Subject: Robotic mower for mid-sized gardens

Hello,

Our dealers keep asking for a robotic lawn mower for family gardens with flower beds, trees and some steep banks. We need about 2,000 a year. It lives outdoors all season, works in wet grass and stays inside a buried boundary wire.

It should cut at least 260 mm wide, with the height adjustable at least from 25 to 50 mm. We want three hours of mowing on a charge, at 22 m a minute or more. The banks reach 25 degrees: it must climb them, and be able to stop on them whichever way it faces. One person carries it to the shed, so please stay under 13 kg and within 670 x 480 x 300 mm, with everything that sticks out.

It has to use our existing charging dock. The mower drives in nose first, and two sprung plates meet it from above, centred 262 mm apart and 264 mm above the ground. The dock gives 29.3 V DC at 2.3 A.

Children and pets will be about, and EN 50636-2-107 applies. The blade must stand still within 2 s when somebody lifts the mower or presses stop. Toes and fingers must not reach the blade. When the mower runs into something it must notice and stop, with no more than 120 N of push.

We build garden machines and assemble them by hand at benches with ordinary tools. The largest moulding press we can book takes parts up to about 500 mm long, and at this volume we can't carry a tool for anything bigger.

Please send us a proposal.

Regards,
Product management, garden machines

## Design

**What the bank asks of the wheels**

1. At the 13 kg limit, a 25 degree bank pulls back with 13 x 9.81 x sin 25 = 54 N. On two wheels of 106 mm radius that is 2.9 N m each, before grass drag.

2. Each rear wheel gets its own 24 V, 27 W brushed motor and a three-stage planetary gear. The ratio is 6.75 x 6.75 x 3.71 = 169, and 0.04 N m x 169 x 0.7 gives 4.7 N m. The gear is rated for 4.5. Two stages of 6.75 would give 0.04 x 45.6 x 0.8 = 1.5 N m and stall. At 6,400 rpm the mower runs 25 m a minute.

3. The wheel overhangs its bearings. With the whole 113 N weight of an 11.5 kg mower on one wheel, the 6001 ball bearing carries 113 x 43/22 = 220 N, far below its static rating of over 2 kN. A needle bearing behind it takes the counter-force.

**Where the weight and the blade can sit**

4. The driven wheels steer by their difference in speed, and two casters follow in front. Four driven wheels would scrub the turf in every turn.

5. The spindle stands 64 mm ahead of the axle. A 74 mm caster sweeps a 66 mm radius and the blade 145, with 234 between their centres, so 23 mm stay free. A spindle 11 mm further forward would strike the battery's shield.

6. The battery stands in a well at the nose. Leaving out the casters, which slide in their bushes and can't hold the nose down, the centre of mass then lies an estimated 78 mm ahead of the axle and 122 high, so the mower tips backwards only at atan(78/122) = 32.6 degrees. With the 1.4 kg pack in the rear bay it would tip at about 16, short of the bank. A 1.9 mm stainless shield covers the well's back and underside, 10 mm from the blade's circle.

**A blade that adjusts, stops and stays out of reach**

7. One rigid four-point star, 290 mm across, is driven directly by a 100 W motor. Two smaller blades would need two motors, two brakes and two height guides. The star is 1.52 mm stainless 420, hardened to 46 HRC, so that a stone bends it.

8. Motor and blade move together in a die-cast aluminium cup, which slides in a guide through the floor and sets the cut from 20 to 56 mm. Raising the whole chassis instead would lift its guards too. A slit ring clamps the cup: 0.6 N m on an M5 screw pulls 600 N, and 2π x 600 x 0.15 holds about 565 N against 23 N of weight. The aluminium leads the motor's heat into the blade's wind.

9. A relay shorts the motor through 0.33 ohm. I estimate 1.8 s to standstill when warm.

10. The shell's rear edge is high, so a toe guard stands about 10 mm behind the blade. Its wall reaches down to 48 mm, and 40 teeth with 5 mm gaps go on to 20 mm, level with the lowest cut.

**The shell is the bumper**

11. A bumper at the nose alone would leave the sides blind. Here the whole shell floats on three rubber buffers, about 7 N/mm together. The chassis brings ½ x 10.3 x 0.42² = 0.9 J. In 14 mm the buffers take ½ x 7 x 14² = 0.7 J at 98 N, and the braking wheels must take the rest, with the energy of the motors' rotors. A magnet over a linear Hall sensor notices the bump after 3 to 4.5 mm; a hard stop comes at 15. This works ahead and at the sides forward of the knobs only, because behind the shell the rigid handle meets an obstacle first.

12. The two rear fixings are stainless balls, 262 mm apart with their tops at 263.5, and serve as charging contacts. Small ramps lift the dock's plates onto them.

**Knowing that it has been lifted**

13. The caster pins slide 15 mm in their bushes. When the nose is lifted they drop, and the magnet in each pin leaves its Hall switch after about 11.5 mm. The insulated handle is also a touch electrode and drops the motor relay when gripped.

14. The handle is 15.9 x 1.5 mm aluminium tube. The full 113 N upward on the grip, 112 mm behind the nearer screws, bends each leg to about 28 MPa.

**Power and wiring**

15. Seven groups of three lithium cells of 3.0 Ah give 25.9 V x 9 Ah = 233 Wh. At a mean of 60 W that lasts 3.9 h, and the dock refills it in about as long. Cells of 2.3 Ah would last 2.98 h and leave no reserve.

16. The main board lies in the rear bay. The motor relay holds itself through the stop button, so it stays off after a stop until the start key is pressed. Each kind of plug fits only its own kind of socket. The blade's lead has a loop for the height travel, and the leads of contacts, lift sensors, rain sensor and handle enter the sealed box through slit grommets.

**Making it at 2,000 a year**

- Shell: about 512 mm long, too big for the press, so it is vacuum-formed from ASA and routed. This asks for draft, soft radii and a sheet thicker than the 3 mm drawn, as it thins.
- Tub and lid: moulded ABS, under 450 mm long over their screw ears, with slides for openings in their walls.
- Console and hatch: moulded ASA, for sunlight.
- Wheel discs: moulded glass-filled nylon. Guide and clamp ring: glass-filled PBT, which keeps its size in wet grass.
- Gear flanges, hubs, pins and contacts: turned from bar, which needs no mould.
- Forks, strap and stone shield: laser-cut and folded.
- Bought: gear sets, motors, bearings, buffers, battery, sensors, switches, plugs and screws.

**Assembly and service**

1. Set the inserts in the tub; fit key switch, vent and stone shield.
2. Build each gearmotor and push it in through the tub's side, lead first.
3. Fit casters, guide, cutting unit and clamp.
4. Fit receiver board, battery, strap and main board, and plug in the leads.
5. Fit handle, rain sensor and wheels.
6. Build the console and screw it to the lid, plug in the lid's leads and close the lid with 11 screws.
7. Fit the buffers and lay on the shell; two knobs and one stud hold it.
8. Fit the blade last.

The blade comes off from below with its screws. The shell's skirt covers part of each wheel, so a wheel comes off after the shell, one plug and one screw.

**Check against the brief**

- Size: met, 600 x 427 x 264 mm over handle and contacts with the casters trailing, and 2 x (173 + 66) = 478 mm wide with both turned outward. Casters of 88 mm, which sweep 77, would make it about 500 mm.
- Mass: 11.5 kg by estimate as drawn, which leaves 1.5 kg for the brakes and all other changes; to be weighed with them.
- Cutting width and height: met, 290 mm and 20 to 56 mm. Missed in use: changing the height takes a hex key and a hand under the mower, with the key switch off. The setting must move to a sealed shaft worked from above, through a capped hole in the floating shell; how the shaft lifts and holds the cup has to be worked out.
- Speed: met, 25 m a minute at rated motor speed.
- Three hours: to be tested. The sum gives 25.9 x 9 / 60 = 3.9 h with a new pack, without the brakes named below. They may draw 10 W in all: 25.9 x 9 / 70 = 3.3 h keeps a tenth for ageing.
- Climbing 25 degrees: met on torque and balance. It needs a tyre grip of about 0.55, to be tested on wet grass. Missed at a sharp break in the ground: the comb clears only about 14 degrees and the shell's nose about 16, so a steeper bank needs a rounded foot. The nose's edge must rise from 48 to about 75 mm, with a guard below it that yields. The comb must be hinged to fold backwards only, with a spring that holds it down in the grass; hinge and spring have to be worked out, and backing over such a break is still to be tested.
- Stopping on 25 degrees: missed facing downhill and across. Across, the free casters take no side load, and the drive wheels, with at most 1 - 78/202 = 61% of the weight, need a grip of at least tan 25 / 0.61 = 0.76. Downhill, the weight I put forward for climbing unloads the drive wheels. At 17 degrees they carry under 40% of the weight and need a grip of about 0.8; at 25 degrees they would need about 1.5. Until that is mended, trials must keep to ground of about 13 degrees or less, where these wheels carry about 43% of the weight and need tan 13 / 0.43 = 0.54, about as in climbing; this limit too is to be tested on wet grass. There is also no friction brake: shorted motors hold the wheels, with a slow creep on steep ground. Spring-applied brakes on all four wheels must hold it, at a grip of tan 25 = 0.47, to be tested on wet grass facing every way. Those of the casters must be released through the swivel pins, where a lead would twist off; mass, current and wiring have to be worked out.
- Dock: met in spacing, 262 mm. The tops at 263.5 mm leave 0.5 mm to the sprung plates, whose travel I must ask you for.
- Blade stop in 2 s: to be tested; the estimate of 1.8 s leaves little margin. Missed if somebody lifts the tail by the shell and not by the handle: the casters stay down, and only a tilt switch on the main board can notice. As it must allow banks of 25 degrees, it notices only a steeper lift. A Hall sensor at each rear buffer must also notice when that buffer stretches; its magnet, range and wiring have to be worked out, and it is to be tested by lifting each corner.
- Toes and fingers: missed for a small hand, which fits under the comb, through the 35 mm between comb and wheels, and under the shell's sides. The comb must reach closer to the wheels. The sides need a hinged comb too, and both must hang low enough to keep the probes out; their hinges and length have to be worked out. Otherwise the comb guards the rear, and distance the front and sides; to be tested with the standard's probes. The comb's gaps are 5 mm, as 9 mm would pass a toddler's finger; whether wet clippings clog them is to be tested.
- Push under 120 N: not shown. The 98 N at full speed ahead leave out the motors' rotors, which store about ½ x 0.000008 x 670² = 1.8 J each and drive the wheels on until braked; braking, speed and buffer travel have to be worked out, then tested. Missed at the tail's sides: beside the knobs a push meets the lid's fence after 4 mm and moves the magnet only 4 x 37/275 = 0.5 mm, so the sensors at the rear buffers must notice this too, and the mower must turn slowly enough to keep this push under 120 N, to be tested. Missed in reverse: the rigid handle stands 88 mm behind the shell, and its electrode notices a hand but not a wall. The mower may back up only slowly, over ground that it has just crossed. A soft contact strip on the handle's rear face must stop it within 120 N, at a depth still to be tested, and leave bare metal for the hand.
- EN 50636-2-107: to be tested.
- Boundary wire and wet grass: a receiver board in the nose, whose coils aren't drawn yet, and a box sealed with foam, O-rings and grommets; to be tested.
- Outdoors all season: to be tested. Tub and lid stand in the sun at the tail and must be ASA like the console, not ABS.
- Bench assembly with ordinary tools: met. Four screws hold the two halves of each caster wheel together, where an ultrasonic weld would need a welder or an outside shop.
- Moulding press: met, as only the shell exceeds 500 mm and it isn't moulded.

The changes that this list still asks for aren't in the model that follows yet. I hold its release until all of them are and the tests above are passed.

design.py (build123d, millimetres) builds the pieces and their assembly, and ends with product, the parts list, where each made piece names the folder of its shop programs. Its other words: bodies: what moves as one, the first standing still; joins: how the copies of a body hold; joints: a tree, each at 0 in the pose drawn; stops: copies that meet at the end of a range; couples: gears, screws, belts and cables; rolls: how it runs on the floor; cables: drawn only; order: each copy with the way it comes from, and how far; show: about six seconds of the product at work; along: threaded on before the wire is fixed; yearly: how many are made in a year; spec: the ratings, loads, sizes and flows of such a product; drives: what moves each axis; tools: tool points with their payload. Part 1 of 3:

FILE: design.py
"""The nose points to -y; the origin is on the ground under the middle of the rear axle."""

import math
from functools import cache

from build123d import *


SIDES = (1, -1)  # left, right
DRAFT, RIB_DRAFT, HOLE_DRAFT = 1, 0.6, 0.7
M3_CLEAR, M4_CLEAR, M5_CLEAR, M3_SINK = 3.4, 4.5, 5.3, 6.8

# Shell. Its lines are control points at 13 stations of the left half, from the nose round to the middle of the rear.
HEM = [(0, -372), (60, -368), (131, -334), (191, -286), (214, -228), (214, -158), (214, -69), (213, 29), (210, 117), (208, 146), (180, 146), (92, 146), (0, 146)]
SHOULDER_Z = [78, 92, 121, 161, 201, 220, 228, 225, 207, 198, 194, 190, 190]
SHOULDER_BLEND = [23, 26, 31, 33, 27, 17, 13, 11, 10, 9, 8, 8, 8]
VALLEY = [(0, -349, 88), (45, -345, 101), (103, -311, 133), (150, -267, 170), (177, -216, 202), (183, -155, 216), (180, -72, 223), (175, 25, 221),
          (171, 111, 204), (169, 136, 203), (150, 137, 206), (80, 138, 214), (0, 138, 214)]
BROW = [(0, -341), (31, -337), (85, -300), (133, -257), (158, -213), (159, -155), (155, -72), (152, 25), (151, 109), (151, 132), (133, 133), (68, 133), (0, 133)]
FOOT = [(0, -333), (16, -331), (38, -306), (54, -274), (67, -231), (73, -187), (76, -149), (78, -120), (72, -96), (58, -81), (40, -74), (20, -71), (0, -71)]
CREST = [(0, -321), (12, -318), (27, -297), (41, -269), (54, -230), (63, -189), (69, -153), (69, -124), (60, -108), (48, -96), (34, -90), (17, -87), (0, -87)]
PROFILE_STEP = 40  # the drops of deck and spine stand at this step, from the axle forward
DECK_DROPS = [0, 0, 0, 0, 3, 8, 19, 46, 86, 128, 170, 212]
SPINE_DROPS = [0, 0, 0, 0, 0, 0, 0, 11, 60, 116, 172, 228]
DECK_Z, DECK_HALF, DECK_CROWN, SPINE_ROUND = 245, 145, 3, 110
CREST_BLEND, FOOT_BLEND, BROW_BLEND, VALLEY_BLEND = 20, 6, 11, 15
HEM_Z, SKIRT_DRAFT, SHELL_WALL = 38, 2, 3
SKIRT_Z, ARCH_Z, TAIL_Z = 48, 102, 168
TRIM = [(-390, SKIRT_Z, 0), (-332, SKIRT_Z, 60), (-260, ARCH_Z, 60), (-163, ARCH_Z, 20), (-147, SKIRT_Z, 16), (-59, SKIRT_Z, 24), (3, 123, 150), (110, TAIL_Z, 80), (160, TAIL_Z, 0)]  # y, z, radius
NOTCH_Y, NOTCH_Z, NOTCH_W, NOTCH_R = 126, 223, 226, 10  # opening for the console
RAMP_X, RAMP_Y, RAMP_R, RAMP_SLOPE, RAMP_L = 137, 86, 7, 14, 34
BADGE_W, BADGE_L, BADGE_T, BADGE_SLOPE = 22, 39, 3, 47
BADGE_PLANE = Plane(origin=(0, -296, 210.5), x_dir=(1, 0, 0), z_dir=Vector(0, 0, 1).rotate(Axis.X, BADGE_SLOPE))
KNOB_X, KNOB_Y, KNOB_D, KNOB_H, KNOB_NECK, KNOB_COLLAR, KNOB_AF = 131, 116, 17, 18.5, 12, 3, 17.462
STUD_Y, STUD_AF, STUD_H, STUD_RIM = -159, 19.05, 7, 2.5
MOUNTS = [(KNOB_X, KNOB_Y), (-KNOB_X, KNOB_Y), (0, STUD_Y)]
MOUNT_THREAD, MOUNT_HOLE, MOUNT_STUD, MOUNT_RELIEF, KNOB_TAP = 6, 6.6, 12, 3, 8.5

BUFFER_D, BUFFER_H, BUFFER_STUD, BUFFER_PLATE, BUFFER_NUT, CONTACT_STUD = 20, 40, 10, 2, 9, 18
FLOAT, REAR_PLAY = (-5, 15), 4  # along the mower, and sideways at the knobs
BUMP_PLAY, BUMP_OFFSET = (FLOAT[1] - FLOAT[0]) / 2, -sum(FLOAT) / 2  # the bump cup stands off centre round the lid's collar
YAW = math.degrees(math.sqrt(BUMP_PLAY**2 - BUMP_OFFSET**2) / (KNOB_Y - STUD_Y))
COLLAR_D, COLLAR_Z, BUMP_FOOT_Z, BUMP_TOP, BUMP_MAGNET_Y, BUMP_PIP = 33, 211, 196.5, 3, -37, (15, 3, 1.2)  # pip: y, diameter, height
TERMINAL_T, THIN_NUT, CONTACT_WASHER = 0.8, 3, (6.1, 14, 1.3)
TERMINAL_Z = DECK_Z - SHELL_WALL - CONTACT_WASHER[2] - THIN_NUT - TERMINAL_T
KNOB_SEAT_Z, STUD_SEAT_Z = TERMINAL_Z - THIN_NUT - BUFFER_H, DECK_Z - SHELL_WALL - BUMP_TOP - BUFFER_H
SEATS = [(*at, z) for at, z in zip(MOUNTS, (KNOB_SEAT_Z, KNOB_SEAT_Z, STUD_SEAT_Z))]
MAGNET, SENSOR, SENSOR_FLANGE, SENSOR_GAP, SENSOR_HOLES = (6, 3), (23, 7, 6), 3, 0.2, [(-7, 7), (7, 7)]

# Tub and lid
PLAN = [(146, 130, 14), (146, -205, 40), (76, -290, 30)]  # x, y, radius of the left corners at the rim
WALL, FLOOR_Z, NOSE_FLOOR_Z, RIM_Z, TONGUE = 3.5, 77, 104, 150, 3
STEP_Y = (-128, -150)
EAR_OUT, EAR_D, EAR_H, LID_EAR_T = 9.5, 8, 13, 4
SLANT = Vector(PLAN[1][1] - PLAN[2][1], PLAN[2][0] - PLAN[1][0]).normalized()
EAR_ROOTS = [(Vector(122, PLAN[0][1]), Vector(0, 1)), *((Vector(PLAN[0][0], y), Vector(1, 0)) for y in (49, -60, -150)),
             ((Vector(PLAN[1][:2]) + Vector(PLAN[2][:2])) / 2, SLANT)]
EARS = [(Vector(s * p.X, p.Y), Vector(s * n.X, n.Y)) for s in SIDES for p, n in EAR_ROOTS] + [(Vector(0, PLAN[2][1]), Vector(0, -1))]
LID_SCREWS = [p + n * EAR_OUT for p, n in EARS]
LID_Z, LID_RIM_H, LID_DRAFT, LID_BROW_Y, LID_NOSE_Z = 213, 8, 1.5, -232, 163
LID_LOW_Z, LID_STEP_Y, LID_CORNER = 192, (-100, -116), (118.5, 98, 183.5)  # the roof is lower under the three buffers
FENCE_Y, FENCE_Z, FENCE_T, LID_INSERT = (104, 122), 235.5, 2.2, 8
LIP, GROOVE, GROOVE_H, SEAL_H = 2.5, (-1.5, 5), 5.5, 4
LID_INSET = GROOVE[1] + LIP - WALL
KNOB_GROMMETS, LIFT_GROMMET, RAIN_GROMMET = [(s * 92, 78) for s in SIDES], (-125, 130), (94, 122)
WALL_GROMMETS = [*((s, *LIFT_GROMMET) for s in SIDES), (1, *RAIN_GROMMET)]  # side, y, z
GROMMET_HOLE, PROBE_PITCH = 12.5, 2.8  # the hole passes the plugs and ring terminals of finished leads
WALL_RIBS, CLIP_X, CLIP_SLOT, FLOOR_RIB_X, FLOOR_RIBS_Y = (-100, -34, 34), 137, (4, 10), 69, (-116, 28, 88)
SWITCH_X, VENT_X, REAR_HOLE_Z, SWITCH_THREAD, VENT_THREAD, SWITCH_L = -116, 116, 112, 19, 12, 32
TOE_GUARD_Y, TOE_GUARD_HALF, TEETH, TOOTH_PITCH, TOOTH, TOOTH_SOLE = 92, 135, 40, 6.8, (1.8, 17, 8), 20  # tooth: thickness, length at root and tip; angle of its sole
SPRUE_DIMPLE = (5.5, 1.65)  # under the floor, where the sprue is drilled off

# Drive wheels
WHEEL_R, WHEEL_W, WHEEL_X = 106, 26, 170
DISC_D, DISC_T, RIM_D, TYRE_D, LUGS, LUG_W, SPOKES = 206, 3.5, 196, 206, 44, 7, 12
HUB_AF, HUB_L, HUB_BORE, KEY, KEY_L, PLUG_D = 22.225, 16, 10, 3, 12, 25  # hub
PRY_NOTCH = (4, 2, 2.8)  # beside the plug: width, reach, depth
TYRE_KEYS, TYRE_KEY = LUGS // 4, (5, 2)  # ribs on the rim that drive the tyre: width, height

# Wheel drives, along their axis from the tub's pad outward
PAD_X, PILOT_D, PAD_HOLE = 152, 40.9, 41.2
FLANGE_D, FLANGE_T, NOSE_D, NOSE_L, FLANGE_PCD, FLANGE_ANGLES = 63, 6, 35, 19, 54, (35, 145, 215, 325)
RING_D, RING_Z, RING_L, SOCKET = 32, -20, 36, 8
BEARING_Z, SEAL_Z, HUB_Z, PILOT_GROOVE = 4, 14, 20, (38, -6, 2.65)
TRACK_D, JOURNAL_D, SHAFT_END, DRIVE_FLATS, DRIVE_END = 13.97, 12.01, 35.7, 8, (-20.3, -26.3)
MODULE, RING_TEETH = 0.5, 46
STAGES = [(8, 18, 6.85), (8, 18, 6.85), (17, 14, 8)]  # sun teeth, planet teeth, radius of the planet pins
SHIFTS = [(0.55, 0.27), (0.55, 0.27), (0.5, 0)]  # profile shift of sun and planet; the ring has none
RATIOS = [1 + RING_TEETH / sun for sun, _, _ in STAGES]
PLANET_Z = [(-55.7, 7), (-45.2, 7), (-34.7, 8.2)]  # lower face, width
CARRIER_D, CARRIER_T, PLANET_PIN = 21.5, 2.9, 3
WEB_Z, MOTOR_Z, MOTOR_D, MOTOR_L, MOTOR_PCD, MOTOR_SPIGOT = -56.5, -65, 40, 62, 22, 13
SET_ANGLES, SET_R, SET_L = (0, 180), 19.9, 6

# Casters, about their swivel
CASTER_X, CASTER_Y, TRAIL, CASTER_R, CASTER_W = 173, -222, 20, 37, 44
CASTER_FACE_D, CASTER_RIM_D, CASTER_WALL = 67, 62, 2.5
CASTER_SCREWS, CASTER_SCREW_Z = [(10.5, 18.2), (-10.5, -18.2)], 7  # in each half; their heads are sunk to this height above the middle plane
FORK_T, FORK_BEND, FORK_GAP, FORK_Z, FORK_Y, FORK_BOSS = 2.66, 2.66, 48, 96, (-20, 12), 16
SCRAPER_Y, SCRAPER_Z, SCRAPER_L = 62, (24, 38), 18
GUARD_W, GUARD_TIP, GUARD_L, GUARD_ANGLE, GUARD_NECK = 40, 26, 22, 45, 2
# The pin keeps 0.2 of play in its pressed bushes. It follows hollows of 11 before its sensor lets go
PIN_D, PIN_COLLAR, PIN_FLATS, PIN_TOP, PIN_THREAD, DROP = 9.75, (15.5, 4), 13, 157, (6, 10.5), 15
BUSH_D, BUSH_L, BUSH_FLANGE, BUSH_Z, CLIP_WELL = 14, 12, 2, 135, 19
BEARING_608, SPACER_D, SPACER_FLANGE = (8, 22, 7), 10, (12, 1.9)
TOWER_Z = FORK_Z + PIN_COLLAR[1] + BUSH_FLANGE
TOWER_RIBS, TOWER_RIB_T, TOWER_RIB_Z = [(139, -191), (121, -224)], 2.4, TOWER_Z + 1  # they run from the tower's foot to the tub's floor, and take a knock on the wheel
CLIP_Z = BUSH_Z + BUSH_FLANGE + DROP
CAP_D, CAP_H, CAP_SCREW_Y, AXLE_WASHER = 30, 12, 21, 1.6

# Cutting unit, the cup's heights above the blade's underside, the guide's above the ground
BLADE_Y, CUT_HEIGHT, CUT_RANGE = -64, 40, (20, 56)
BLADE_D, BLADE_T, BLADE_TIP, BLADE_ROOT, BLADE_FILLET, BEVEL, BEVEL_L = 290, 1.52, 14, 24, 28, 25, 70
BLADE_HUB_D, BLADE_HUB_H, BLADE_PCD, BLADE_SPIGOT, SPINDLE_D = 44, 12, 30, 14, 8
CUP_D, CUP_BORE, CUP_Z, CUP_FLOOR, CUP_PCD, CUP_SPIGOT = 71.9, 64, (5, 113), (19, 23), 40, 25
CUP_NECK_Z, CUP_SEAL, BLADE_MOTOR_D, BLADE_MOTOR_L = 95, (52, 56.4, 1.15), 63, 125
GUIDE_BORE, GUIDE_D, GUIDE_TOP, GUIDE_FLANGE, GUIDE_PCD, GUIDE_KEY = 72, 78.4, 131, (118, 4), 106, (9, 41.3)
GUIDE_Z = FLOOR_Z - GUIDE_FLANGE[1]
GUIDE_SEAL, GUIDE_LEAD = (93, 97.4, 1.15), 1.5
GUIDE_REBATE, CUP_O_RING = (75.4, 2.7), (71.5, 2)  # squeezed 12% and greased, it drags with about 20 N; the unit is moved by the blunt roots of the blade
STOP_Z, STOP_SLOT, STOP_INSERT = 124, 4.2, (5, 5)
CLAMP_H, CLAMP_D, CLAMP_SLIT, CLAMP_HALF, CLAMP_SCREW_R, CLAMP_EAR = 11, 80, 2.5, 16, 41.5, 4

# The battery stands in a well at the very nose. Without its sliding casters the mower then balances on the axle at 32 degrees
BATTERY, BATTERY_Y, WELL_Z, WELL_PLAY = (135, 58, 68), -255, 52, 0.5
WELL_HALF, WELL_BACK = BATTERY[0] / 2 + WELL_PLAY + WALL, BATTERY_Y + BATTERY[1] / 2 + WELL_PLAY + WALL
FOAM, FOAM_X, FOAM_T, FOAM_GAP = (28, 30), 48, 4, 2.8
BATTERY_Z = WELL_Z + WALL + FOAM_GAP
STRAP_Z = BATTERY_Z + BATTERY[2] + FOAM_GAP
SHEET_T, STRAP_Y, STRAP_HALF, STRAP_W, STRAP_FOOT, STRAP_FOOT_Z, STRAP_HOLE = 1.9, -249, 69, 30, 89, 118, 4.2
STRAP_SCREWS = [(s * 82, STRAP_Y) for s in SIDES]
SHIELD_W, SHIELD_Y, SHIELD_Z = 140, (-283, WELL_BACK + 1.1, -199), WELL_Z - 0.3  # the well's stone shield: front edge, web, rear edge
SHIELD_SCREWS = [(x, -206) for x in (-50, 0, 50)]

# Boards
BOARD_T, MAIN_AT = 1.6, Vector(0, 72, 92)
MAIN_BOARD, MAIN_HOLES = (190, 80), [(x, y) for x in (-86, 0, 86) for y in (-32, 32)]
MAIN_PLUGS = {  # plugs of one kind have the same supply pins, and no kind fits another's socket
    "Battery": {"battery": (-66, 31)}, "Charge": {"charge": (-34, 31)}, "Power": {"blade": (-16, -31)}, "Drive": {"left drive": (62, -32), "right drive": (-62, -32)},
    "Small": {"thermistor": (-51, 32)}, "Stop": {"stop": (40, 32)}, "Probe": {"probes": (66, 32)},
    "Sensor": {"left lift": (87.25, -8), "right lift": (-84.75, -8), "bump": (15.25, -32)}, "Wide": {"receiver": (30, -32), "console": (20, 32)}}
HEAVY_PINS = {"Battery": (5, 1.8), "Charge": (5.5, 1.4), "Power": (3.96, 1.7)}  # pitch and hole of AMASS XT30, Molex Mini-Fit and JST VH
RECEIVER, RECEIVER_HOLES, RECEIVER_PLUG, RECEIVER_AT = (120, 36), [(x, y) for x in (-30, 30) for y in (-13, 13)], (0, 12), Vector(0, -180, 116)

# Console, from the middle of the lid's rear wall outward
CONSOLE_Z = 185
CONSOLE_PLANE = Plane(origin=(0, PLAN[0][1] - LID_INSET - (CONSOLE_Z - RIM_Z - LID_RIM_H) * math.tan(math.radians(LID_DRAFT)), CONSOLE_Z),
                      x_dir=(-1, 0, 0), z_dir=Vector(0, 1, 0).rotate(Axis.X, LID_DRAFT))
CONSOLE, CONSOLE_BACK, CONSOLE_FACE, CONSOLE_WALL, LID_WINDOW, LID_WINDOW_X = (212, 46), 1, 16, 2.5, (54, 30), -64
GASKET, GASKET_WINDOW, GASKET_T = (CONSOLE[0] + 1, CONSOLE[1] + 1), (CONSOLE[0] - 24, CONSOLE[1] - 8), 1.5
END_SCREWS, END_PAD = [(s * 100.5, 0) for s in SIDES], 5.4
KEYPAD, KEYPAD_X, KEYPAD_Z, KEYPAD_PLUG = (148, 36), 21.5, 3.6, (-46, 0)
KEYPAD_HOLES = [(x, y) for x in (-47, 12.5, 90) for y in (-13, 13)]
MIDDLE_SCREWS, KEYPAD_SCREWS = KEYPAD_HOLES[2:4], KEYPAD_HOLES[:2] + KEYPAD_HOLES[4:]  # the middle pair comes through the lid and holds the console too
KEYS_X, KEY_PITCH, KEY_D, MAT = -17.5, 14, 8, (48, 34)
MAT_Z, MAT_BEAD = KEYPAD_Z + BOARD_T - 0.5, 0.5  # rim and bead as moulded, before board and console squeeze them
KEYS = [(KEYS_X + i * KEY_PITCH, j * KEY_PITCH / 2) for i in (-1, 0, 1) for j in (-1, 1)]
DISPLAY_X, DISPLAY, WINDOW, STOP_X, STOP_TRAVEL = 52, (66, 27, 6), (62, 22, 1.5), -78, 3
HATCH_X, HATCH_T, HINGE, HINGE_GAP, LUG_T = (-54, 102), 3, (26.5, 13), 5, 4
LUG_HOLE, KNUCKLE_HOLE = 2.95, 3.2  # tight and running on a 3 pin
KNUCKLES, HINGE_PIN = (HATCH_X[0] + 8, HATCH_X[1] - 8), 12
LUG_GAP, WAVE_WASHER = 0.6, (3.2, 6, 0.8)  # two light wave springs at one knuckle give about 25 N mm, against the hatch's 8; drawn as plain rings
HINGE_LUGS = [x + s * (LUG_T + LUG_GAP) for x in KNUCKLES for s in SIDES]  # each knuckle lies between two lugs
CATCH, CATCH_Z = (MIDDLE_SCREWS[0][0], -3.5), CONSOLE_FACE + 0.2  # two magnets keep the hatch shut

# Handle and rain sensor. The handle stands insulated on the tub, and is the electrode of a touch sensor.
HANDLE_X, HANDLE_Z, HANDLE_Y, HANDLE_BEND, HANDLE_D, HANDLE_WALL = 157, 96, (62, 222), 50, 15.875, 1.5
HANDLE_SCREWS = (74, 110)
HANDLE_BOLTS = [(s, y) for s in SIDES for y in HANDLE_SCREWS]
RAIN_Y, RAIN_T, RAIN_PROBES = 146, 3.5, [(5, -17), (-5, -26)]


def slope(height, angle=DRAFT):
    return abs(height) * math.tan(math.radians(angle))


def polar(r, angle):
    return Vector(r, 0).rotate(Axis.Z, angle)


def post(x, y, root, tip, d, draft=DRAFT):
    """A drafted boss that stands from the height root to the height tip, where it is d across."""
    return Solid.make_cone(d / 2 + slope(tip - root, draft), d / 2, abs(tip - root), Plane(origin=(x, y, root), z_dir=(0, 0, tip - root)))


def rod(x, y, z0, z1, d):
    return Solid.make_cylinder(d / 2, abs(z1 - z0), Plane(origin=(x, y, min(z0, z1))))


def cored(x, y, mouth, end, d):
    """A moulded hole for a screw, d across at half its depth."""
    return post(x, y, mouth, end, d - slope(end - mouth, HOLE_DRAFT), HOLE_DRAFT)


def rib(a, b, root, tip, t, draft=RIB_DRAFT):
    """A drafted rib from a to b in plan, t thick at its tip."""
    a, b, grow = Vector(a), Vector(b), 2 * slope(tip - root, draft)
    return Solid.make_loft([Wire.make_rect((b - a).length + g, t + g, Plane(origin=(a + b) / 2 + Vector(0, 0, z), x_dir=b - a, z_dir=(0, 0, 1))) for z, g in ((root, grow), (tip, 0))], True)


def turned(profile):
    """A solid of revolution about z from (diameter, z) corners."""
    with BuildPart() as p:
        with BuildSketch(Plane.XZ):
            Polygon(*[(d / 2, z) for d, z in profile], align=None)
        revolve(axis=Axis.Z)
    return p.part


def sleeve(bore, d, length, z=0):
    return turned([(bore, z), (d, z), (d, z + length), (bore, z + length)])


def rounded(w, h, r, z, x=0, y=0):
    with BuildSketch(Plane.XY.offset(z)) as s:
        with Locations((x, y)):
            RectangleRounded(w, h, r)
    return s.sketch


def round_corners(corners, plane=Plane.XY):
    """A face from (u, v, radius) corners."""
    with BuildSketch(plane) as s:
        Polygon(*[c[:2] for c in corners], align=None)
        for u, v, r in corners:
            if r:
                fillet(s.vertices().sort_by_distance((u, v, 0))[0], r)
    return s.sketch


# Shell


def blend(controls, t):
    """The smooth curve that evenly spaced control values give, at t counted in controls; the list wraps round."""
    k, f = math.floor(t), t - math.floor(t)
    weights = ((1 - f) ** 3, 3 * f**3 - 6 * f * f + 4, -3 * f**3 + 3 * f * f + 3 * f + 1, f**3)
    terms = [controls[(k + i - 1) % len(controls)] * (w / 6) for i, w in enumerate(weights)]
    return terms[0] + terms[1] + terms[2] + terms[3]


def fall(drops, y):
    """How far a side profile has fallen below the deck's level at y."""
    return blend(drops, max(-y / PROFILE_STEP, 1))


def on_deck(p):
    crown = DECK_CROWN * blend((0, 0, 0, 0, 0.3, 0.7, 1, 1, 1, 1, 1, 1), max(-p.Y / PROFILE_STEP, 1))
    return Vector(p.X, p.Y, DECK_Z - fall(DECK_DROPS, p.Y) - crown * (p.X / DECK_HALF) ** 2)


def on_spine(p):
    rise = fall(DECK_DROPS, p.Y) - fall(SPINE_DROPS, p.Y)
    return on_deck(p) + Vector(0, 0, rise * (1 - (p.X / SPINE_ROUND) ** 2))


def rail(rows, t):
    """The point at station t of one of the shell's lines; the right side mirrors the left."""
    return blend([Vector(r) for r in rows] + [Vector(-r[0], *r[1:]) for r in rows[-2:0:-1]], t)


def skin_section(t):
    """Control points of the skin at station t: from the stud over spine, deck, flank and shoulder to the hem."""
    def toward(a, b, reach, most=0.4):
        return a + (b - a) * (most * math.tanh(reach / (b - a).length / most))

    def mix(a, b, f):
        return a + (b - a) * f

    height, soft = (blend(column + column[-2:0:-1], t) for column in (SHOULDER_Z, SHOULDER_BLEND))
    inward = Vector(0, 0, 1).cross(rail(HEM, t + 0.1) - rail(HEM, t - 0.1)).normalized()
    hem = rail(HEM, t) + Vector(0, 0, HEM_Z)
    shoulder = hem + (inward * math.tan(math.radians(SKIRT_DRAFT)) + Vector(0, 0, 1)) * (height - HEM_Z)
    valley, brow, foot, crest = rail(VALLEY, t), on_deck(rail(BROW, t)), on_deck(rail(FOOT, t)), on_spine(rail(CREST, t))
    stud = Vector(0, STUD_Y, DECK_Z)
    top, deck_in, deck_out = toward(crest, stud, CREST_BLEND), toward(foot, brow, FOOT_BLEND, 0.2), toward(brow, foot, BROW_BLEND, 0.2)
    ledge, skirt = toward(shoulder, valley, soft, 0.6), toward(shoulder, hem, 1.3 * soft, 0.7)
    return [*(on_spine(mix(stud, top, f / 5)) for f in range(6)), crest, toward(crest, foot, CREST_BLEND, 0.55), toward(foot, crest, FOOT_BLEND, 0.3), foot,
            *(on_deck(mix(deck_in, deck_out, f)) for f in (0, 0.2, 0.5, 0.8, 1)), brow, toward(brow, valley, BROW_BLEND), toward(valley, brow, VALLEY_BLEND), valley,
            toward(valley, shoulder, VALLEY_BLEND, 0.3), ledge, mix(shoulder, mix(ledge, skirt, 0.5), 0.25), skirt, mix(skirt, hem, 0.5), hem, mix(skirt, hem, 1.5)]


@cache
def skin(depth=0.0):
    """The shell's body, depth below its outside: a loft through rings from the stud's seat down to the hem."""
    stations = [(12 + k / 3) for k in range(72)]
    sections = [[skin_section(t + d) for d in (0, 0.02, -0.02)] for t in stations]
    rings = []
    for v in [*(k / 5 for k in range(1, 10)), *(k / 2 for k in range(4, 44)), *(22 + k / 5 for k in range(11))]:
        points = []
        for here, ahead, behind in sections:
            normal = (blend(here, v + 0.02) - blend(here, v - 0.02)).cross(blend(ahead, v) - blend(behind, v)).normalized() if v > 1 else Vector(0, 0, 1)
            points.append((blend(here, v) if v >= 1 else on_spine(here[0] + (here[1] - here[0]) * v)) - normal * depth)
        if v in (0.2, 24):
            points = [Vector(p.X, p.Y, HEM_Z - depth / 10 if v == 24 else DECK_Z - depth) for p in points]
        rings.append(Wire([Edge.make_spline(points, periodic=True, parameters=list(range(len(points) + 1)))]))
    return Solid.make_loft(rings)


def ramp(side, depth):
    """The small ramp that lifts the dock's plate onto a knob: a round bar with a ball end, sunk in the deck at a slope."""
    r = RAMP_R - depth
    with BuildPart() as p:
        with BuildSketch(Plane(origin=(side * RAMP_X, RAMP_Y, DECK_Z), x_dir=Vector(0, -1, 0).rotate(Axis.X, RAMP_SLOPE), z_dir=(1, 0, 0))):
            with BuildLine():
                RadiusArc((-r, 0), (0, r), r)
                Polyline((0, r), (RAMP_L, r), (RAMP_L, 0), (-r, 0))
            make_face()
        revolve(axis=Axis((side * RAMP_X, RAMP_Y, DECK_Z), Vector(0, -1, 0).rotate(Axis.X, RAMP_SLOPE)))
    return p.part


def shell_form(depth):
    """The shell's body with its ramps and the flat that the badge lies on; at the wall's depth it is the forming tool."""
    with BuildPart() as p:
        add(skin(depth))
        add([ramp(side, depth) for side in SIDES])
        with BuildSketch(BADGE_PLANE.offset(-depth)):
            Rectangle(2 * BADGE_W, 2 * BADGE_L)
        extrude(amount=10, mode=Mode.SUBTRACT)
    return p.part


def trim_line():
    """All that lies under the shell's lower edge, seen from the side."""
    return round_corners([*TRIM, (TRIM[-1][0], 0, 0), (TRIM[0][0], 0, 0)], Plane.YZ)


def notch_line():
    """The opening for the console and all that lies under the rear hem, seen from behind."""
    left = [(NOTCH_W / 2, NOTCH_Z, NOTCH_R), (NOTCH_W / 2, TAIL_Z, NOTCH_R), (NOTCH_W / 2 + NOTCH_R + 1, TAIL_Z, 0), (NOTCH_W / 2 + NOTCH_R + 1, 0, 0)]
    return round_corners([*left, *[(-x, z, r) for x, z, r in left[::-1]]], Plane.XZ.offset(-NOTCH_Y))


def make_shell():
    with BuildPart() as p:
        add(shell_form(0))
        add(shell_form(SHELL_WALL), mode=Mode.SUBTRACT)
        extrude(notch_line(), amount=30, dir=(0, 1, 0), mode=Mode.SUBTRACT)
        extrude(trim_line(), amount=250, both=True, mode=Mode.SUBTRACT)
        add([rod(x, y, DECK_Z - 2 * SHELL_WALL, DECK_Z + 1, MOUNT_HOLE) for x, y in MOUNTS], mode=Mode.SUBTRACT)
        y, d, depth = BUMP_PIP  # a drilled dimple inside clocks the bump cup
        add(Pos(0, STUD_Y + y, DECK_Z - SHELL_WALL) * turned([(0, -1), (d, -1), (d, depth), (0, depth + slope(d / 2, 31))]), mode=Mode.SUBTRACT)
    return p.part


def make_badge():
    with BuildPart() as p:
        with BuildSketch():
            Ellipse(BADGE_W / 2, BADGE_L / 2)
        extrude(amount=BADGE_T)
        fillet(p.edges().group_by(Axis.Z)[-1], 0.6 * BADGE_T)
    return p.part


MOUNT_SHANK = [(0, -MOUNT_STUD), (MOUNT_THREAD - 1.4, -MOUNT_STUD), (MOUNT_THREAD, 0.7 - MOUNT_STUD), (MOUNT_THREAD, 0)]
BALL_Z = KNOB_H - KNOB_D / 2
NECK_Z = BALL_Z - math.sqrt(KNOB_D**2 - KNOB_NECK**2) / 2
KNOB_CORNER, KNOB_CORE = 19.5, (5, 12.5)  # over the hexagon's turned corners; the tap's drill and the depth of its point


def make_knob():
    """Charging contact: a ball on a hexagon collar, tapped M6 for its buffer's stud."""
    core, point = KNOB_CORE
    tapped = [(0, point), (core, point - slope(core / 2, 31)), (core, KNOB_TAP), (MOUNT_THREAD, KNOB_TAP), (MOUNT_THREAD, 0)]
    with BuildPart() as p:
        with BuildSketch(Plane.XZ):
            with BuildLine():
                Polyline(*[(d / 2, z) for d, z in [(0, KNOB_H), *tapped, (KNOB_CORNER, 0), (KNOB_CORNER, KNOB_COLLAR), (KNOB_NECK, KNOB_COLLAR), (KNOB_NECK, NECK_Z)]])
                ThreePointArc((KNOB_NECK / 2, NECK_Z), (KNOB_D / 2, BALL_Z), (0, KNOB_H))
            make_face()
        revolve(axis=Axis.Z)
        add(hexagon(KNOB_AF, 0, KNOB_H), mode=Mode.INTERSECT)
    return p.part


STUD_D = STUD_AF / math.cos(math.radians(30))
STUD_DOME = (STUD_D**2 / 4 + (STUD_H - STUD_RIM) ** 2) / (2 * (STUD_H - STUD_RIM))


def make_top_stud():
    """Front fixing of the shell: a domed hexagon head on an M6 stud."""
    with BuildPart() as p:
        with BuildSketch(Plane.XZ):
            with BuildLine():
                Polyline(*[(d / 2, z) for d, z in [(0, STUD_H), *MOUNT_SHANK, (STUD_D + 1, 0), (STUD_D + 1, STUD_RIM), (STUD_D, STUD_RIM)]])
                RadiusArc((0, STUD_H), (STUD_D / 2, STUD_RIM), STUD_DOME)
            make_face()
        revolve(axis=Axis.Z)
        with BuildSketch():
            RegularPolygon(STUD_AF / 2, 6, major_radius=False)
        extrude(amount=2 * MOUNT_STUD, both=True, mode=Mode.INTERSECT)
    return p.part


def make_bump_cup():
    """Bonded under the stud's hole and clocked by a pip: its skirt meets the lid's collar at the end of the float, and its foot carries the bump magnet."""
    top, bore = DECK_Z - SHELL_WALL, COLLAR_D + 2 * BUMP_PLAY
    ceiling, back = top - BUMP_TOP, top - 0.7
    with BuildPart() as p:
        add(post(0, BUMP_OFFSET, BUMP_FOOT_Z, back, bore + 4))
        fillet(p.edges().group_by(Axis.Z)[-1], 3)
        extrude(rounded(24, 32, 8, back, y=3), amount=top - back)  # the pad that is bonded
        add([post(0, BUMP_PIP[0], top, top + BUMP_PIP[2] - 0.2, BUMP_PIP[1] - 0.2), post(0, BUMP_MAGNET_Y, BUMP_FOOT_Z, BUMP_FOOT_Z + 5, 11)])
        add(post(0, BUMP_OFFSET, BUMP_FOOT_Z, ceiling, bore - 2 * slope(ceiling - COLLAR_Z)), mode=Mode.SUBTRACT)
        add([rod(0, 0, ceiling, top, MOUNT_HOLE), rod(0, BUMP_MAGNET_Y, BUMP_FOOT_Z, BUMP_FOOT_Z + MAGNET[1], MAGNET[0] + 0.1)], mode=Mode.SUBTRACT)
    return p.part


# Chassis


def plan(inset, z):
    """The outline of tub and lid at height z, inset from the outside of the tub's rim."""
    outline = round_corners([*PLAN[::-1], *[(-x, y, r) for x, y, r in PLAN]])
    return Pos(0, 0, z) * (outline.face() if not inset else Face(outline.wire().offset_2d(-inset)))


def band(outer, inner, z0, z1):
    with BuildPart() as p:
        extrude(plan(outer, z0), amount=z1 - z0, dir=(0, 0, 1))
        extrude(plan(inner, z0), amount=z1 - z0, dir=(0, 0, 1), mode=Mode.SUBTRACT)
    return p.part


@cache
def tub_body(depth):
    """The tub as a solid, depth inside its outside: deep at the rear, raised over the casters' swing, with the battery's well between them."""
    shift, sole, mouth = depth / 2, WELL_Z + depth, NOSE_FLOOR_Z + 15
    with BuildPart() as hull:
        loft([plan(depth + slope(RIM_Z - z), z) for z in (WELL_Z - 1, RIM_Z)], ruled=True)
    with BuildPart() as well:
        loft([rounded(2 * (WELL_HALF + grow), 100 + 2 * grow, 6.5 + grow, z, y=WELL_BACK - 50) for z in (sole, mouth) for grow in [slope(z - WELL_Z) - depth]], ruled=True)
        add(hull.part, mode=Mode.INTERSECT)
        fillet(well.faces().sort_by(Axis.Z)[0].edges(), 5 - depth)
    with BuildPart() as p:
        add(hull.part)
        under = [(200, FLOOR_Z + depth, 0), (STEP_Y[0] + shift, FLOOR_Z + depth, 12 - depth), (STEP_Y[1] + shift, NOSE_FLOOR_Z + depth, 12 + depth), (-350, NOSE_FLOOR_Z + depth, 0), (-350, 0, 0), (200, 0, 0)]
        extrude(round_corners(under, Plane.YZ), amount=200, both=True, mode=Mode.SUBTRACT)
        walls = [f for f in p.faces() if f.bounding_box().max.Z > RIM_Z - 1]
        floors = [e for f in p.faces() if f not in walls for e in f.edges()]
        fillet([e for f in walls for e in f.edges() if e in floors], 5 - depth)
        add(well.part)
    return p.part


def drive_frame(side):
    """The face of a drive's pad; z runs outward along the axle."""
    return Plane(origin=(side * PAD_X, 0, WHEEL_R), x_dir=(0, side, 0), z_dir=(side, 0, 0)).location


def wall_frame(side, y, z, x=None):
    """A place on the tub's side with z outward: on the wall itself, square to its draft, or else upright at x."""
    if x is None:
        return Plane(origin=(side * (PLAN[0][0] - slope(RIM_Z - z)), y, z), x_dir=(0, side, 0), z_dir=(side, 0, -slope(1))).location
    return Plane(origin=(side * x, y, z), x_dir=(0, side, 0), z_dir=(side, 0, 0)).location


def rear_frame(x):
    """A place on the tub's rear wall with z outward, square to its draft."""
    return Plane(origin=(x, PLAN[0][1] - slope(RIM_Z - REAR_HOLE_Z), REAR_HOLE_Z), x_dir=(-1, 0, 0), z_dir=(0, 1, -slope(1))).location


REAR_HOLES = [(SWITCH_X, SWITCH_THREAD + 0.5), (VENT_X, VENT_THREAD + 0.3)]
COMB_Z = CUT_RANGE[0]
FLANGE_HOLES = [polar(FLANGE_PCD / 2, a) for a in FLANGE_ANGLES]
GUIDE_HOLES = [polar(GUIDE_PCD / 2, a) for a in (45, 135, 225, 315)]
SADDLE_X = HANDLE_X - HANDLE_D / 2


def outrigger(side):
    """Web, ribs and tower that carry a caster, with the bosses for its cap."""
    x, y = side * CASTER_X, CASTER_Y
    web = [(140, -168, 0), (150, -168, 0), (182, -195, 10), (188, -222, 14), (180, -252, 10), (112, -264, 6), (100, -245, 0)]
    with BuildPart() as p:
        extrude(round_corners([(side * u, v, r) for u, v, r in web], Plane.XY.offset(RIM_Z)), amount=WALL, dir=(0, 0, -1))
        add([post(x, y, RIM_Z - WALL, tip, d + 6, RIB_DRAFT) for tip, d in ((TOWER_Z, BUSH_D), (BUSH_Z - 3, CLIP_WELL))])
        add([rib((x, y), (side * u, v), RIM_Z - WALL, TOWER_RIB_Z, TOWER_RIB_T) for u, v in TOWER_RIBS])
        add([post(x, y + s * CAP_SCREW_Y, RIM_Z - WALL, RIM_Z - 10, 6) for s in SIDES])
    return p.part


def tooth(x):
    """A tooth of the toe guard's comb; its back slopes, so that it rides over a molehill, and its sole rises to the rear, so that it clears the foot of a bank."""
    root, lean = FLOOR_Z + 1, slope(FLOOR_Z + 1 - COMB_Z, RIB_DRAFT)
    sections = ((root, TOOTH[0] + 2 * lean, TOOTH[1], TOE_GUARD_Y), (COMB_Z, TOOTH[0], TOOTH[2], TOE_GUARD_Y + lean))
    sole = Plane(origin=(x, TOE_GUARD_Y + lean, COMB_Z), z_dir=Vector(0, 0, 1).rotate(Axis.X, TOOTH_SOLE))
    return Solid.make_loft([Wire.make_rect(t, length, Plane(origin=(x, front + length / 2, z))) for z, t, length, front in sections], True).split(sole, Keep.TOP)


def tub_blank():
    floor, nose, half = FLOOR_Z + WALL, NOSE_FLOOR_Z + WALL, PLAN[0][0] - WALL - 0.5
    with BuildPart() as p:
        add(tub_body(0))
        for root, out in EARS:
            boss = root + out * EAR_OUT
            add([post(boss.X, boss.Y, RIM_Z, RIM_Z - EAR_H, EAR_D), rib(root - out * 2, boss, RIM_Z, RIM_Z - EAR_H + 1, 2)])
        for side in SIDES:
            add(outrigger(side))
            add([drive_frame(side) * s for s in (post(0, 0, -9, 0, 48), *(post(h.X, h.Y, -9, 0, 10) for h in FLANGE_HOLES))])
            add([wall_frame(side, y, HANDLE_Z, SADDLE_X) * post(0, 0, -6, 1.5, 11) for y in HANDLE_SCREWS])
        add(tub_body(WALL), mode=Mode.SUBTRACT)
        add(band(0, WALL, RIM_Z, RIM_Z + TONGUE))

        # floor ribs, the ribs that brace the drives' pads, and the backs of the handle's blind holes
        add([rib((-half + 1, y), (half - 1, y), floor - 1, floor + 8, 1.8) for y in FLOOR_RIBS_Y])
        add([rib((s * FLOOR_RIB_X, FLOOR_RIBS_Y[0]), (s * FLOOR_RIB_X, PLAN[0][1] - WALL - 1), floor - 1, floor + 5, 1.8) for s in SIDES])
        add([rib((s * (half - 10), y), (s * (half + 0.5), y), floor - 1, RIM_Z - 6, 1.6) for s in SIDES for y in WALL_RIBS])
        add([rib((s * CLIP_X, y - 2), (s * CLIP_X, y + 2), RIM_Z - 6, RIM_Z - 6 - CLIP_SLOT[1], CLIP_SLOT[0]) for s in SIDES for y in WALL_RIBS], mode=Mode.SUBTRACT)  # slots that clip the leads
        add([rib((s * (half - 2.3), y), (s * half, y), floor - 1, HANDLE_Z + 4.5, 8) for s, y in HANDLE_BOLTS])

        # bosses for strap, stone shield, guide and boards
        add([post(x, y, nose - 1, STRAP_FOOT_Z, 8) for x, y in STRAP_SCREWS + SHIELD_SCREWS])
        add([post(h.X, BLADE_Y + h.Y, floor - 1, floor + 9, 9) for h in GUIDE_HOLES])
        add([post(MAIN_AT.X + x, MAIN_AT.Y + y, floor - 1, MAIN_AT.Z, 6) for x, y in MAIN_HOLES])
        add([post(RECEIVER_AT.X + x, RECEIVER_AT.Y + y, nose - 1, RECEIVER_AT.Z, 6) for x, y in RECEIVER_HOLES])

        # toe guard between the wheels: a wall as low as the shell's hem, and a comb that ends level with the lowest cut and passes grass but no finger
        add(rib((-TOE_GUARD_HALF, TOE_GUARD_Y), (TOE_GUARD_HALF, TOE_GUARD_Y), FLOOR_Z + 1, SKIRT_Z, 2))
        add([tooth((k - (TEETH - 1) / 2) * TOOTH_PITCH) for k in range(TEETH)])

        # opening and key slot for the cutting unit
        add([rod(0, BLADE_Y, FLOOR_Z, floor, GUIDE_D + 1.4), rib((0, BLADE_Y), (0, BLADE_Y - GUIDE_KEY[1] - 0.8), FLOOR_Z, floor, GUIDE_KEY[0] + 1.4, 0)], mode=Mode.SUBTRACT)
        add([rod(h.X, BLADE_Y + h.Y, FLOOR_Z, floor + 7, 5) for h in GUIDE_HOLES], mode=Mode.SUBTRACT)
        add([cored(x, y, STRAP_FOOT_Z, nose - 1.2, 2.8) for x, y in STRAP_SCREWS], mode=Mode.SUBTRACT)
        add([cored(x, y, NOSE_FLOOR_Z, STRAP_FOOT_Z - 2.2, 2.8) for x, y in SHIELD_SCREWS], mode=Mode.SUBTRACT)
        add([cored(MAIN_AT.X + x, MAIN_AT.Y + y, MAIN_AT.Z, floor + 1, 2.3) for x, y in MAIN_HOLES], mode=Mode.SUBTRACT)
        add([cored(RECEIVER_AT.X + x, RECEIVER_AT.Y + y, RECEIVER_AT.Z, nose, 2.3) for x, y in RECEIVER_HOLES], mode=Mode.SUBTRACT)
        add([cored(s.X, s.Y, RIM_Z, RIM_Z - EAR_H + 2, 2.8) for s in LID_SCREWS], mode=Mode.SUBTRACT)
        for side in SIDES:
            grip, seat, middle = BUSH_D - 0.09, BUSH_L - BUSH_FLANGE, (TOWER_Z + BUSH_Z) / 2
            bore = [(0, TOWER_Z), (grip + 0.7, TOWER_Z), (grip, TOWER_Z + 0.5), (grip, TOWER_Z + seat), (grip - 0.4, middle), (grip, BUSH_Z - seat), (grip, BUSH_Z - 0.5), (grip + 0.7, BUSH_Z),
                    (CLIP_WELL, BUSH_Z), (CLIP_WELL + 2 * slope(RIM_Z - BUSH_Z), RIM_Z), (0, RIM_Z)]
            add(Pos(side * CASTER_X, CASTER_Y) * turned(bore), mode=Mode.SUBTRACT)
            add([cored(side * CASTER_X, CASTER_Y + s * CAP_SCREW_Y, RIM_Z, RIM_Z - 8.5, 2.3) for s in SIDES], mode=Mode.SUBTRACT)
            add(drive_frame(side) * turned([(0, -12), (PAD_HOLE - 0.22, -12), (PAD_HOLE, -0.8), (PAD_HOLE + 1, 0), (0, 0)]), mode=Mode.SUBTRACT)
            add([drive_frame(side) * rod(h.X, h.Y, -7.5, 0, 5) for h in FLANGE_HOLES], mode=Mode.SUBTRACT)
            add(Solid.make_cylinder(HANDLE_D / 2, 70, Plane(origin=(side * HANDLE_X, HANDLE_Y[0], HANDLE_Z), z_dir=(0, 1, 0))), mode=Mode.SUBTRACT)
            add([wall_frame(side, y, HANDLE_Z, SADDLE_X) * rod(0, 0, -7.3, 2, 5) for y in HANDLE_SCREWS], mode=Mode.SUBTRACT)
        add([wall_frame(*at, PLAN[0][0]) * rod(0, 0, -6, 0, GROMMET_HOLE) for at in WALL_GROMMETS], mode=Mode.SUBTRACT)
    return p.part


def make_tub():
    with BuildPart() as p:
        add(tub_blank())
        add(turned([(0, FLOOR_Z), (SPRUE_DIMPLE[0], FLOOR_Z), (0, FLOOR_Z + SPRUE_DIMPLE[1])]), mode=Mode.SUBTRACT)
        add([rear_frame(x) * rod(0, 0, -WALL - 1, 1, d) for x, d in REAR_HOLES], mode=Mode.SUBTRACT)
    return p.part


@cache
def lid_body(depth):
    """The raised part of the lid as a solid, depth inside its outside."""
    root = RIM_Z + LID_RIM_H
    lean, steep = math.atan2(LID_LOW_Z - LID_NOSE_Z, LID_BROW_Y - PLAN[2][1]), math.atan2(LID_Z - LID_LOW_Z, LID_STEP_Y[0] - LID_STEP_Y[1])
    with BuildPart() as p:
        loft([plan(LID_INSET + depth + (z - root) * slope(1, LID_DRAFT), z) for z in (RIM_Z, LID_Z + 1)], ruled=True)
        brow, shift = LID_BROW_Y + depth * math.tan(lean / 2), depth * math.tan(steep / 2)
        over = [(200, LID_Z - depth, 0), (LID_STEP_Y[0] + shift, LID_Z - depth, 12 - depth), (LID_STEP_Y[1] + shift, LID_LOW_Z - depth, 12 + depth), (brow, LID_LOW_Z - depth, 30 - depth),
                (PLAN[2][1], LID_NOSE_Z - depth / math.cos(lean), 0), (PLAN[2][1], 300, 0), (200, 300, 0)]
        extrude(round_corners(over, Plane.YZ), amount=200, both=True, mode=Mode.SUBTRACT)
        walls = [f for f in p.faces() if f.bounding_box().min.Z < RIM_Z + 1]
        roofs = [e for f in p.faces() if f not in walls for e in f.edges()]
        fillet([e for f in walls for e in f.edges() if e in roofs], 4.5 - depth)
        for side in SIDES:
            loft([rounded(80 + 2 * grow, 80 + 2 * grow, 8 + grow, z, side * (LID_CORNER[0] + 40), LID_CORNER[1] + 40)
                  for z in (LID_CORNER[2] - depth, LID_Z + 1) for grow in [depth + (z - LID_Z) * slope(1, LID_DRAFT)]], ruled=True, mode=Mode.SUBTRACT)
    return p.part


BUMP_SENSOR = Pos(0, STUD_Y + BUMP_MAGNET_Y, LID_LOW_Z - WALL - SENSOR_GAP) * Rot(0, 180, 0)
SENSOR_SEAT = SENSOR[2] - SENSOR_FLANGE


def make_lid():
    roof, low, root = LID_Z - WALL, LID_LOW_Z - WALL, RIM_Z + LID_RIM_H
    with BuildPart() as p:
        loft([plan(GROOVE[0] - LIP + slope(z - RIM_Z), z) for z in (RIM_Z, root)], ruled=True)
        add(lid_body(0))
        for foot, out in EARS:
            with BuildSketch(Plane.XY.offset(RIM_Z)):
                SlotCenterPoint(foot + out * (EAR_OUT / 2 + 2), foot + out * EAR_OUT, 10)
            extrude(amount=LID_EAR_T, taper=DRAFT)
        add([post(x, y, (LID_CORNER[2] if x else LID_LOW_Z) - 1, z, 14) for x, y, z in SEATS])
        with BuildPart():  # collar for the bump cup, with a slit that drains it
            add(Pos(0, STUD_Y) * turned([(COLLAR_D - 5.4, LID_LOW_Z - 1), (COLLAR_D + 0.4, LID_LOW_Z - 1), (COLLAR_D, COLLAR_Z), (COLLAR_D - 5, COLLAR_Z)]))
            add(Pos(0, STUD_Y) * rib((0, 0), polar(COLLAR_D, 60), COLLAR_Z, LID_LOW_Z, 2), mode=Mode.SUBTRACT)
        for side in SIDES:  # the fence that stops a knob's buffer sideways, and its gussets
            x = side * (KNOB_X - BUFFER_D / 2 - REAR_PLAY - FENCE_T / 2)
            add(rib((x, FENCE_Y[0]), (x, FENCE_Y[1]), LID_Z - 4, FENCE_Z, FENCE_T))
            add([rib((x, y), (x - side * 12, y), LID_Z - 1, FENCE_Z - 3, 1.8) for y in (FENCE_Y[0] + 3, FENCE_Y[1] - 4)])
        add(lid_body(WALL), mode=Mode.SUBTRACT)
        with BuildPart(mode=Mode.SUBTRACT):  # groove for the seal
            loft([plan(GROOVE[0] + slope(z - RIM_Z), z) for z in (RIM_Z, RIM_Z + GROOVE_H)], ruled=True)
            loft([plan(GROOVE[1] - slope(z - RIM_Z), z) for z in (RIM_Z, RIM_Z + GROOVE_H)], ruled=True, mode=Mode.SUBTRACT)
        half = PLAN[0][0] - LID_INSET - WALL
        for under, across, ends in ((roof, (-10, 60), (LID_STEP_Y[0] + 8, 112)), (low, (-176, -136), (LID_BROW_Y + 12, LID_STEP_Y[1] - 8))):
            add([rib((-half, y), (half, y), under + 1, under - 7, 1.8) for y in across])
            add([rib((x, ends[0]), (x, ends[1]), under + 1, under - 6, 1.8) for x in (-60, 60)])
        add(post(0, STUD_Y, low + 1, STUD_SEAT_Z - BUFFER_STUD - 3.5, 13))
        add([BUMP_SENSOR * post(x, y, -1, SENSOR_SEAT, 5.5) for x, y in SENSOR_HOLES])
        add([BUMP_SENSOR * cored(x, y, SENSOR_SEAT, SENSOR_SEAT - 5.5, 2) for x, y in SENSOR_HOLES], mode=Mode.SUBTRACT)
        add([Pos(*at) * turned([(0, 0), (MOUNT_THREAD + 1, 0), (MOUNT_THREAD + 1, -LID_INSERT), (MOUNT_HOLE, -BUFFER_STUD - 1), (0, -BUFFER_STUD - 1)]) for at in SEATS], mode=Mode.SUBTRACT)
        add([rod(s.X, s.Y, RIM_Z, RIM_Z + LID_EAR_T, 3.9) for s in LID_SCREWS], mode=Mode.SUBTRACT)
        add([rod(x, y, roof, LID_Z, GROMMET_HOLE) for x, y in KNOB_GROMMETS], mode=Mode.SUBTRACT)
        for screws, seat, d in ((END_SCREWS, CONSOLE_BACK, END_PAD), (MIDDLE_SCREWS, KEYPAD_Z, 6.6)):  # pads that set the gasket's squeeze
            add([CONSOLE_PLANE.location * post(x, y, -1, seat, d, LID_DRAFT + DRAFT) for x, y in screws])
            add([CONSOLE_PLANE.location * post(x, y, seat, -WALL - 0.5, 3.2, LID_DRAFT + DRAFT) for x, y in screws], mode=Mode.SUBTRACT)
        with BuildSketch(CONSOLE_PLANE):
            with Locations((LID_WINDOW_X, 0)):
                RectangleRounded(*LID_WINDOW, 4)
        extrude(amount=-WALL - 0.5, taper=LID_DRAFT + DRAFT, mode=Mode.SUBTRACT)
    return p.part


def make_lid_seal():
    """Sponge profile, cut to length and joined. The groove's flanks grip it, and the tub's tongue squeezes it from 4 to 2.5."""
    top = RIM_Z + GROOVE_H + 0.3
    return band(GROOVE[0] - 0.25, GROOVE[1] + 0.25, top - SEAL_H, top)


def make_handle():
    with BuildPart() as p:
        with BuildLine() as path:
            FilletPolyline((HANDLE_X, HANDLE_Y[0]), (HANDLE_X, HANDLE_Y[1]), (-HANDLE_X, HANDLE_Y[1]), (-HANDLE_X, HANDLE_Y[0]), radius=HANDLE_BEND)
        with BuildSketch(Plane(origin=(HANDLE_X, HANDLE_Y[0], 0), z_dir=(0, 1, 0))):
            Circle(HANDLE_D / 2)
            Circle(HANDLE_D / 2 - HANDLE_WALL, mode=Mode.SUBTRACT)
        sweep(path=path.line)
        add([wall_frame(s, y, 0, HANDLE_X) * rod(0, 0, -HANDLE_D, HANDLE_D, M4_CLEAR) for s in SIDES for y in HANDLE_SCREWS], mode=Mode.SUBTRACT)
        add(wall_frame(1, RAIN_Y, 0, HANDLE_X) * rod(0, 0, -HANDLE_D, HANDLE_D, M4_CLEAR), mode=Mode.SUBTRACT)
    return p.part


def make_rain_block():
    """Insulating plate for the two rain probes; its ribs straddle the handle."""
    with BuildPart() as p:
        extrude(rounded(24, 42, 5, 0, y=-12), amount=RAIN_T, taper=2)
        add([rib((-8, s * 6.5), (8, s * 6.5), 0, -3.5, 2.5) for s in SIDES])
        add(Solid.make_cylinder(HANDLE_D / 2, 30, Plane(origin=(-15, 0, -HANDLE_D / 2), z_dir=(1, 0, 0))), mode=Mode.SUBTRACT)
        add([rod(x, y, 0, RAIN_T, 4.3) for x, y in [(0, 0), *RAIN_PROBES]], mode=Mode.SUBTRACT)
    return p.part


def make_battery_strap():
    """Hat section that holds the battery down between its pads."""
    left = [(STRAP_FOOT, STRAP_FOOT_Z + SHEET_T, 0), (STRAP_HALF + SHEET_T, STRAP_FOOT_Z + SHEET_T, SHEET_T), (STRAP_HALF + SHEET_T, STRAP_Z + SHEET_T, 2 * SHEET_T)]
    under = [(STRAP_HALF, STRAP_Z, SHEET_T), (STRAP_HALF, STRAP_FOOT_Z, 2 * SHEET_T), (STRAP_FOOT, STRAP_FOOT_Z, 0)]
    half = [*under, *left]
    with BuildPart() as p:
        extrude(round_corners([*half, *[(-x, z, r) for x, z, r in half[::-1]]], Plane.XZ.offset(-STRAP_Y)), amount=STRAP_W / 2, both=True)
        add([rod(x, y, STRAP_FOOT_Z, STRAP_FOOT_Z + SHEET_T, STRAP_HOLE) for x, y in STRAP_SCREWS], mode=Mode.SUBTRACT)
    return p.part

def make_stone_shield():
    """Z section behind and under the battery's well, which stands in the blade's throw."""
    (front, web, rear), t = SHIELD_Y, SHEET_T
    section = [(front, SHIELD_Z, 0), (web, SHIELD_Z, t), (web, NOSE_FLOOR_Z, 2 * t), (rear, NOSE_FLOOR_Z, 0),
               (rear, NOSE_FLOOR_Z - t, 0), (web + t, NOSE_FLOOR_Z - t, t), (web + t, SHIELD_Z - t, 2 * t), (front, SHIELD_Z - t, 0)]
    with BuildPart() as p:
        extrude(round_corners(section, Plane.YZ), amount=SHIELD_W / 2, both=True)
        add([rod(x, y, NOSE_FLOOR_Z - t, NOSE_FLOOR_Z, STRAP_HOLE) for x, y in SHIELD_SCREWS], mode=Mode.SUBTRACT)
    return p.part


def make_battery_pad():
    with BuildPart() as p:
        extrude(rounded(*FOAM, 4, 0), amount=FOAM_T)
    return p.part


def bare_board(size, holes):
    with BuildPart() as p:
        extrude(rounded(*size, 2, 0), amount=BOARD_T)
        add([rod(x, y, 0, BOARD_T, 3.2) for x, y in holes], mode=Mode.SUBTRACT)
    return p.part


def make_main_board():
    with BuildPart() as p:
        add(bare_board(MAIN_BOARD, MAIN_HOLES))
        add([rod(x + s * pitch / 2, y, 0, BOARD_T, d) for kind, (pitch, d) in HEAVY_PINS.items() for x, y in MAIN_PLUGS[kind].values() for s in SIDES], mode=Mode.SUBTRACT)
    return p.part


def make_receiver_board():
    return bare_board(RECEIVER, RECEIVER_HOLES)


def make_keypad_board():
    return bare_board(KEYPAD, [(x - KEYPAD_X, y) for x, y in KEYPAD_HOLES])


# Console


def console_body(depth):
    with BuildPart() as p:
        extrude(rounded(CONSOLE[0] - 2 * depth, CONSOLE[1] - 2 * depth, 5.5 - depth, CONSOLE_BACK), amount=CONSOLE_FACE - CONSOLE_BACK - depth, taper=DRAFT)
        fillet(p.edges().group_by(Axis.Z)[-1], max(2 - depth, 0.6))
    return p.part


def hinge_hole(x0, x1, d):
    return Solid.make_cylinder(d / 2, x1 - x0, Plane(origin=(x0, *HINGE), z_dir=(1, 0, 0)))


def console_blank():
    inside, (hy, hz), wall_top = CONSOLE_FACE - CONSOLE_WALL, HINGE, CONSOLE[1] / 2 - 1
    with BuildPart() as p:
        add(console_body(0))
        for x in HINGE_LUGS:  # the step behind each eye stops the open hatch
            lug = [(wall_top, CONSOLE_BACK, 0), (hy + HINGE_GAP + slope(hz), CONSOLE_BACK, 0), (hy + HINGE_GAP, hz - 1, 0), (hy + 3.5, hz - 1, 0), (hy + 3.4, hz + 3, 2.5), (wall_top - 1, hz + 3, 0)]
            with BuildPart():
                extrude(round_corners(lug, Plane.YZ.offset(x)), amount=LUG_T, both=True)
                add(rib((x, 0), (x, CONSOLE[1]), CONSOLE_BACK, CONSOLE_FACE, LUG_T - 0.1), mode=Mode.INTERSECT)
        add(console_body(CONSOLE_WALL), mode=Mode.SUBTRACT)
        add([post(x, y, inside + 1, CONSOLE_BACK, 6) for x, y in END_SCREWS])
        add([rib((x, y), (math.copysign(CONSOLE[0] / 2 - 1.5, x), y), inside + 1, CONSOLE_BACK, 4.4) for x, y in END_SCREWS])
        add([post(x, y, inside + 1, KEYPAD_Z + BOARD_T, 6) for x, y in KEYPAD_HOLES])
        add(post(*CATCH, inside + 1, inside - 2, MAGNET[0] + 3))
        add(rod(*CATCH, CONSOLE_FACE - MAGNET[1], CONSOLE_FACE, MAGNET[0] + 0.1), mode=Mode.SUBTRACT)
        add([cored(x, y, CONSOLE_BACK, inside - 0.2, 2.3) for x, y in END_SCREWS], mode=Mode.SUBTRACT)
        add([cored(x, y, KEYPAD_Z + BOARD_T, inside + 0.5, 2.3) for x, y in KEYPAD_HOLES], mode=Mode.SUBTRACT)
        add([rod(x, y, inside, CONSOLE_FACE, KEY_D + 0.6) for x, y in KEYS], mode=Mode.SUBTRACT)
        add(rod(STOP_X, 0, inside, CONSOLE_FACE, 16.2), mode=Mode.SUBTRACT)
        extrude(rounded(WINDOW[0] - 5, WINDOW[1] - 5, 1, inside, DISPLAY_X), amount=CONSOLE_WALL, mode=Mode.SUBTRACT)
        extrude(rounded(WINDOW[0] + 0.4, WINDOW[1] + 0.4, 2.2, CONSOLE_FACE, DISPLAY_X), amount=-WINDOW[2], mode=Mode.SUBTRACT)
    return p.part


def make_console():
    with BuildPart() as p:
        add(console_blank())
        add([hinge_hole(x - LUG_T, x + LUG_T, LUG_HOLE) for x in HINGE_LUGS], mode=Mode.SUBTRACT)
    return p.part


def hatch_blank():
    (hy, hz), width, middle = HINGE, HATCH_X[1] - HATCH_X[0], sum(HATCH_X) / 2
    under, low = hz + HINGE_GAP, -CONSOLE[1] / 2 - 4
    with BuildPart() as p:
        extrude(rounded(width, hy + 3.5 - low, 1, under, middle, (hy + 3.5 + low) / 2), amount=HATCH_T)
        fillet(p.edges().group_by(Axis.Z)[-1], 0.8)
        extrude(rounded(width - 2, CONSOLE[1] - 5, 4, under, middle), amount=CONSOLE_FACE - under)
        extrude(rounded(width - 5.6, CONSOLE[1] - 8.6, 2.2, under, middle), amount=CONSOLE_FACE - under, mode=Mode.SUBTRACT)
        add(post(*CATCH, under, CATCH_Z, MAGNET[0] + 3))
        add(rod(*CATCH, CATCH_Z, CATCH_Z + MAGNET[1], MAGNET[0] + 0.1), mode=Mode.SUBTRACT)
        for x in KNUCKLES:
            eye = [(hy - 3.2, under, 0), (hy - 3.1, hz - 3.1, 3), (hy + 3.1, hz - 3.1, 3), (hy + 3.2, under, 0)]
            extrude(round_corners(eye, Plane.YZ.offset(x)), amount=LUG_T / 2, both=True)
            add(rib((x, 3.5 - CONSOLE[1] / 2), (x, hy - 2), under, CONSOLE_FACE + 0.1, 1.8))
    return p.part


def make_hatch():
    with BuildPart() as p:
        add(hatch_blank())
        add([hinge_hole(x - LUG_T, x + LUG_T, KNUCKLE_HOLE) for x in KNUCKLES], mode=Mode.SUBTRACT)
    return p.part
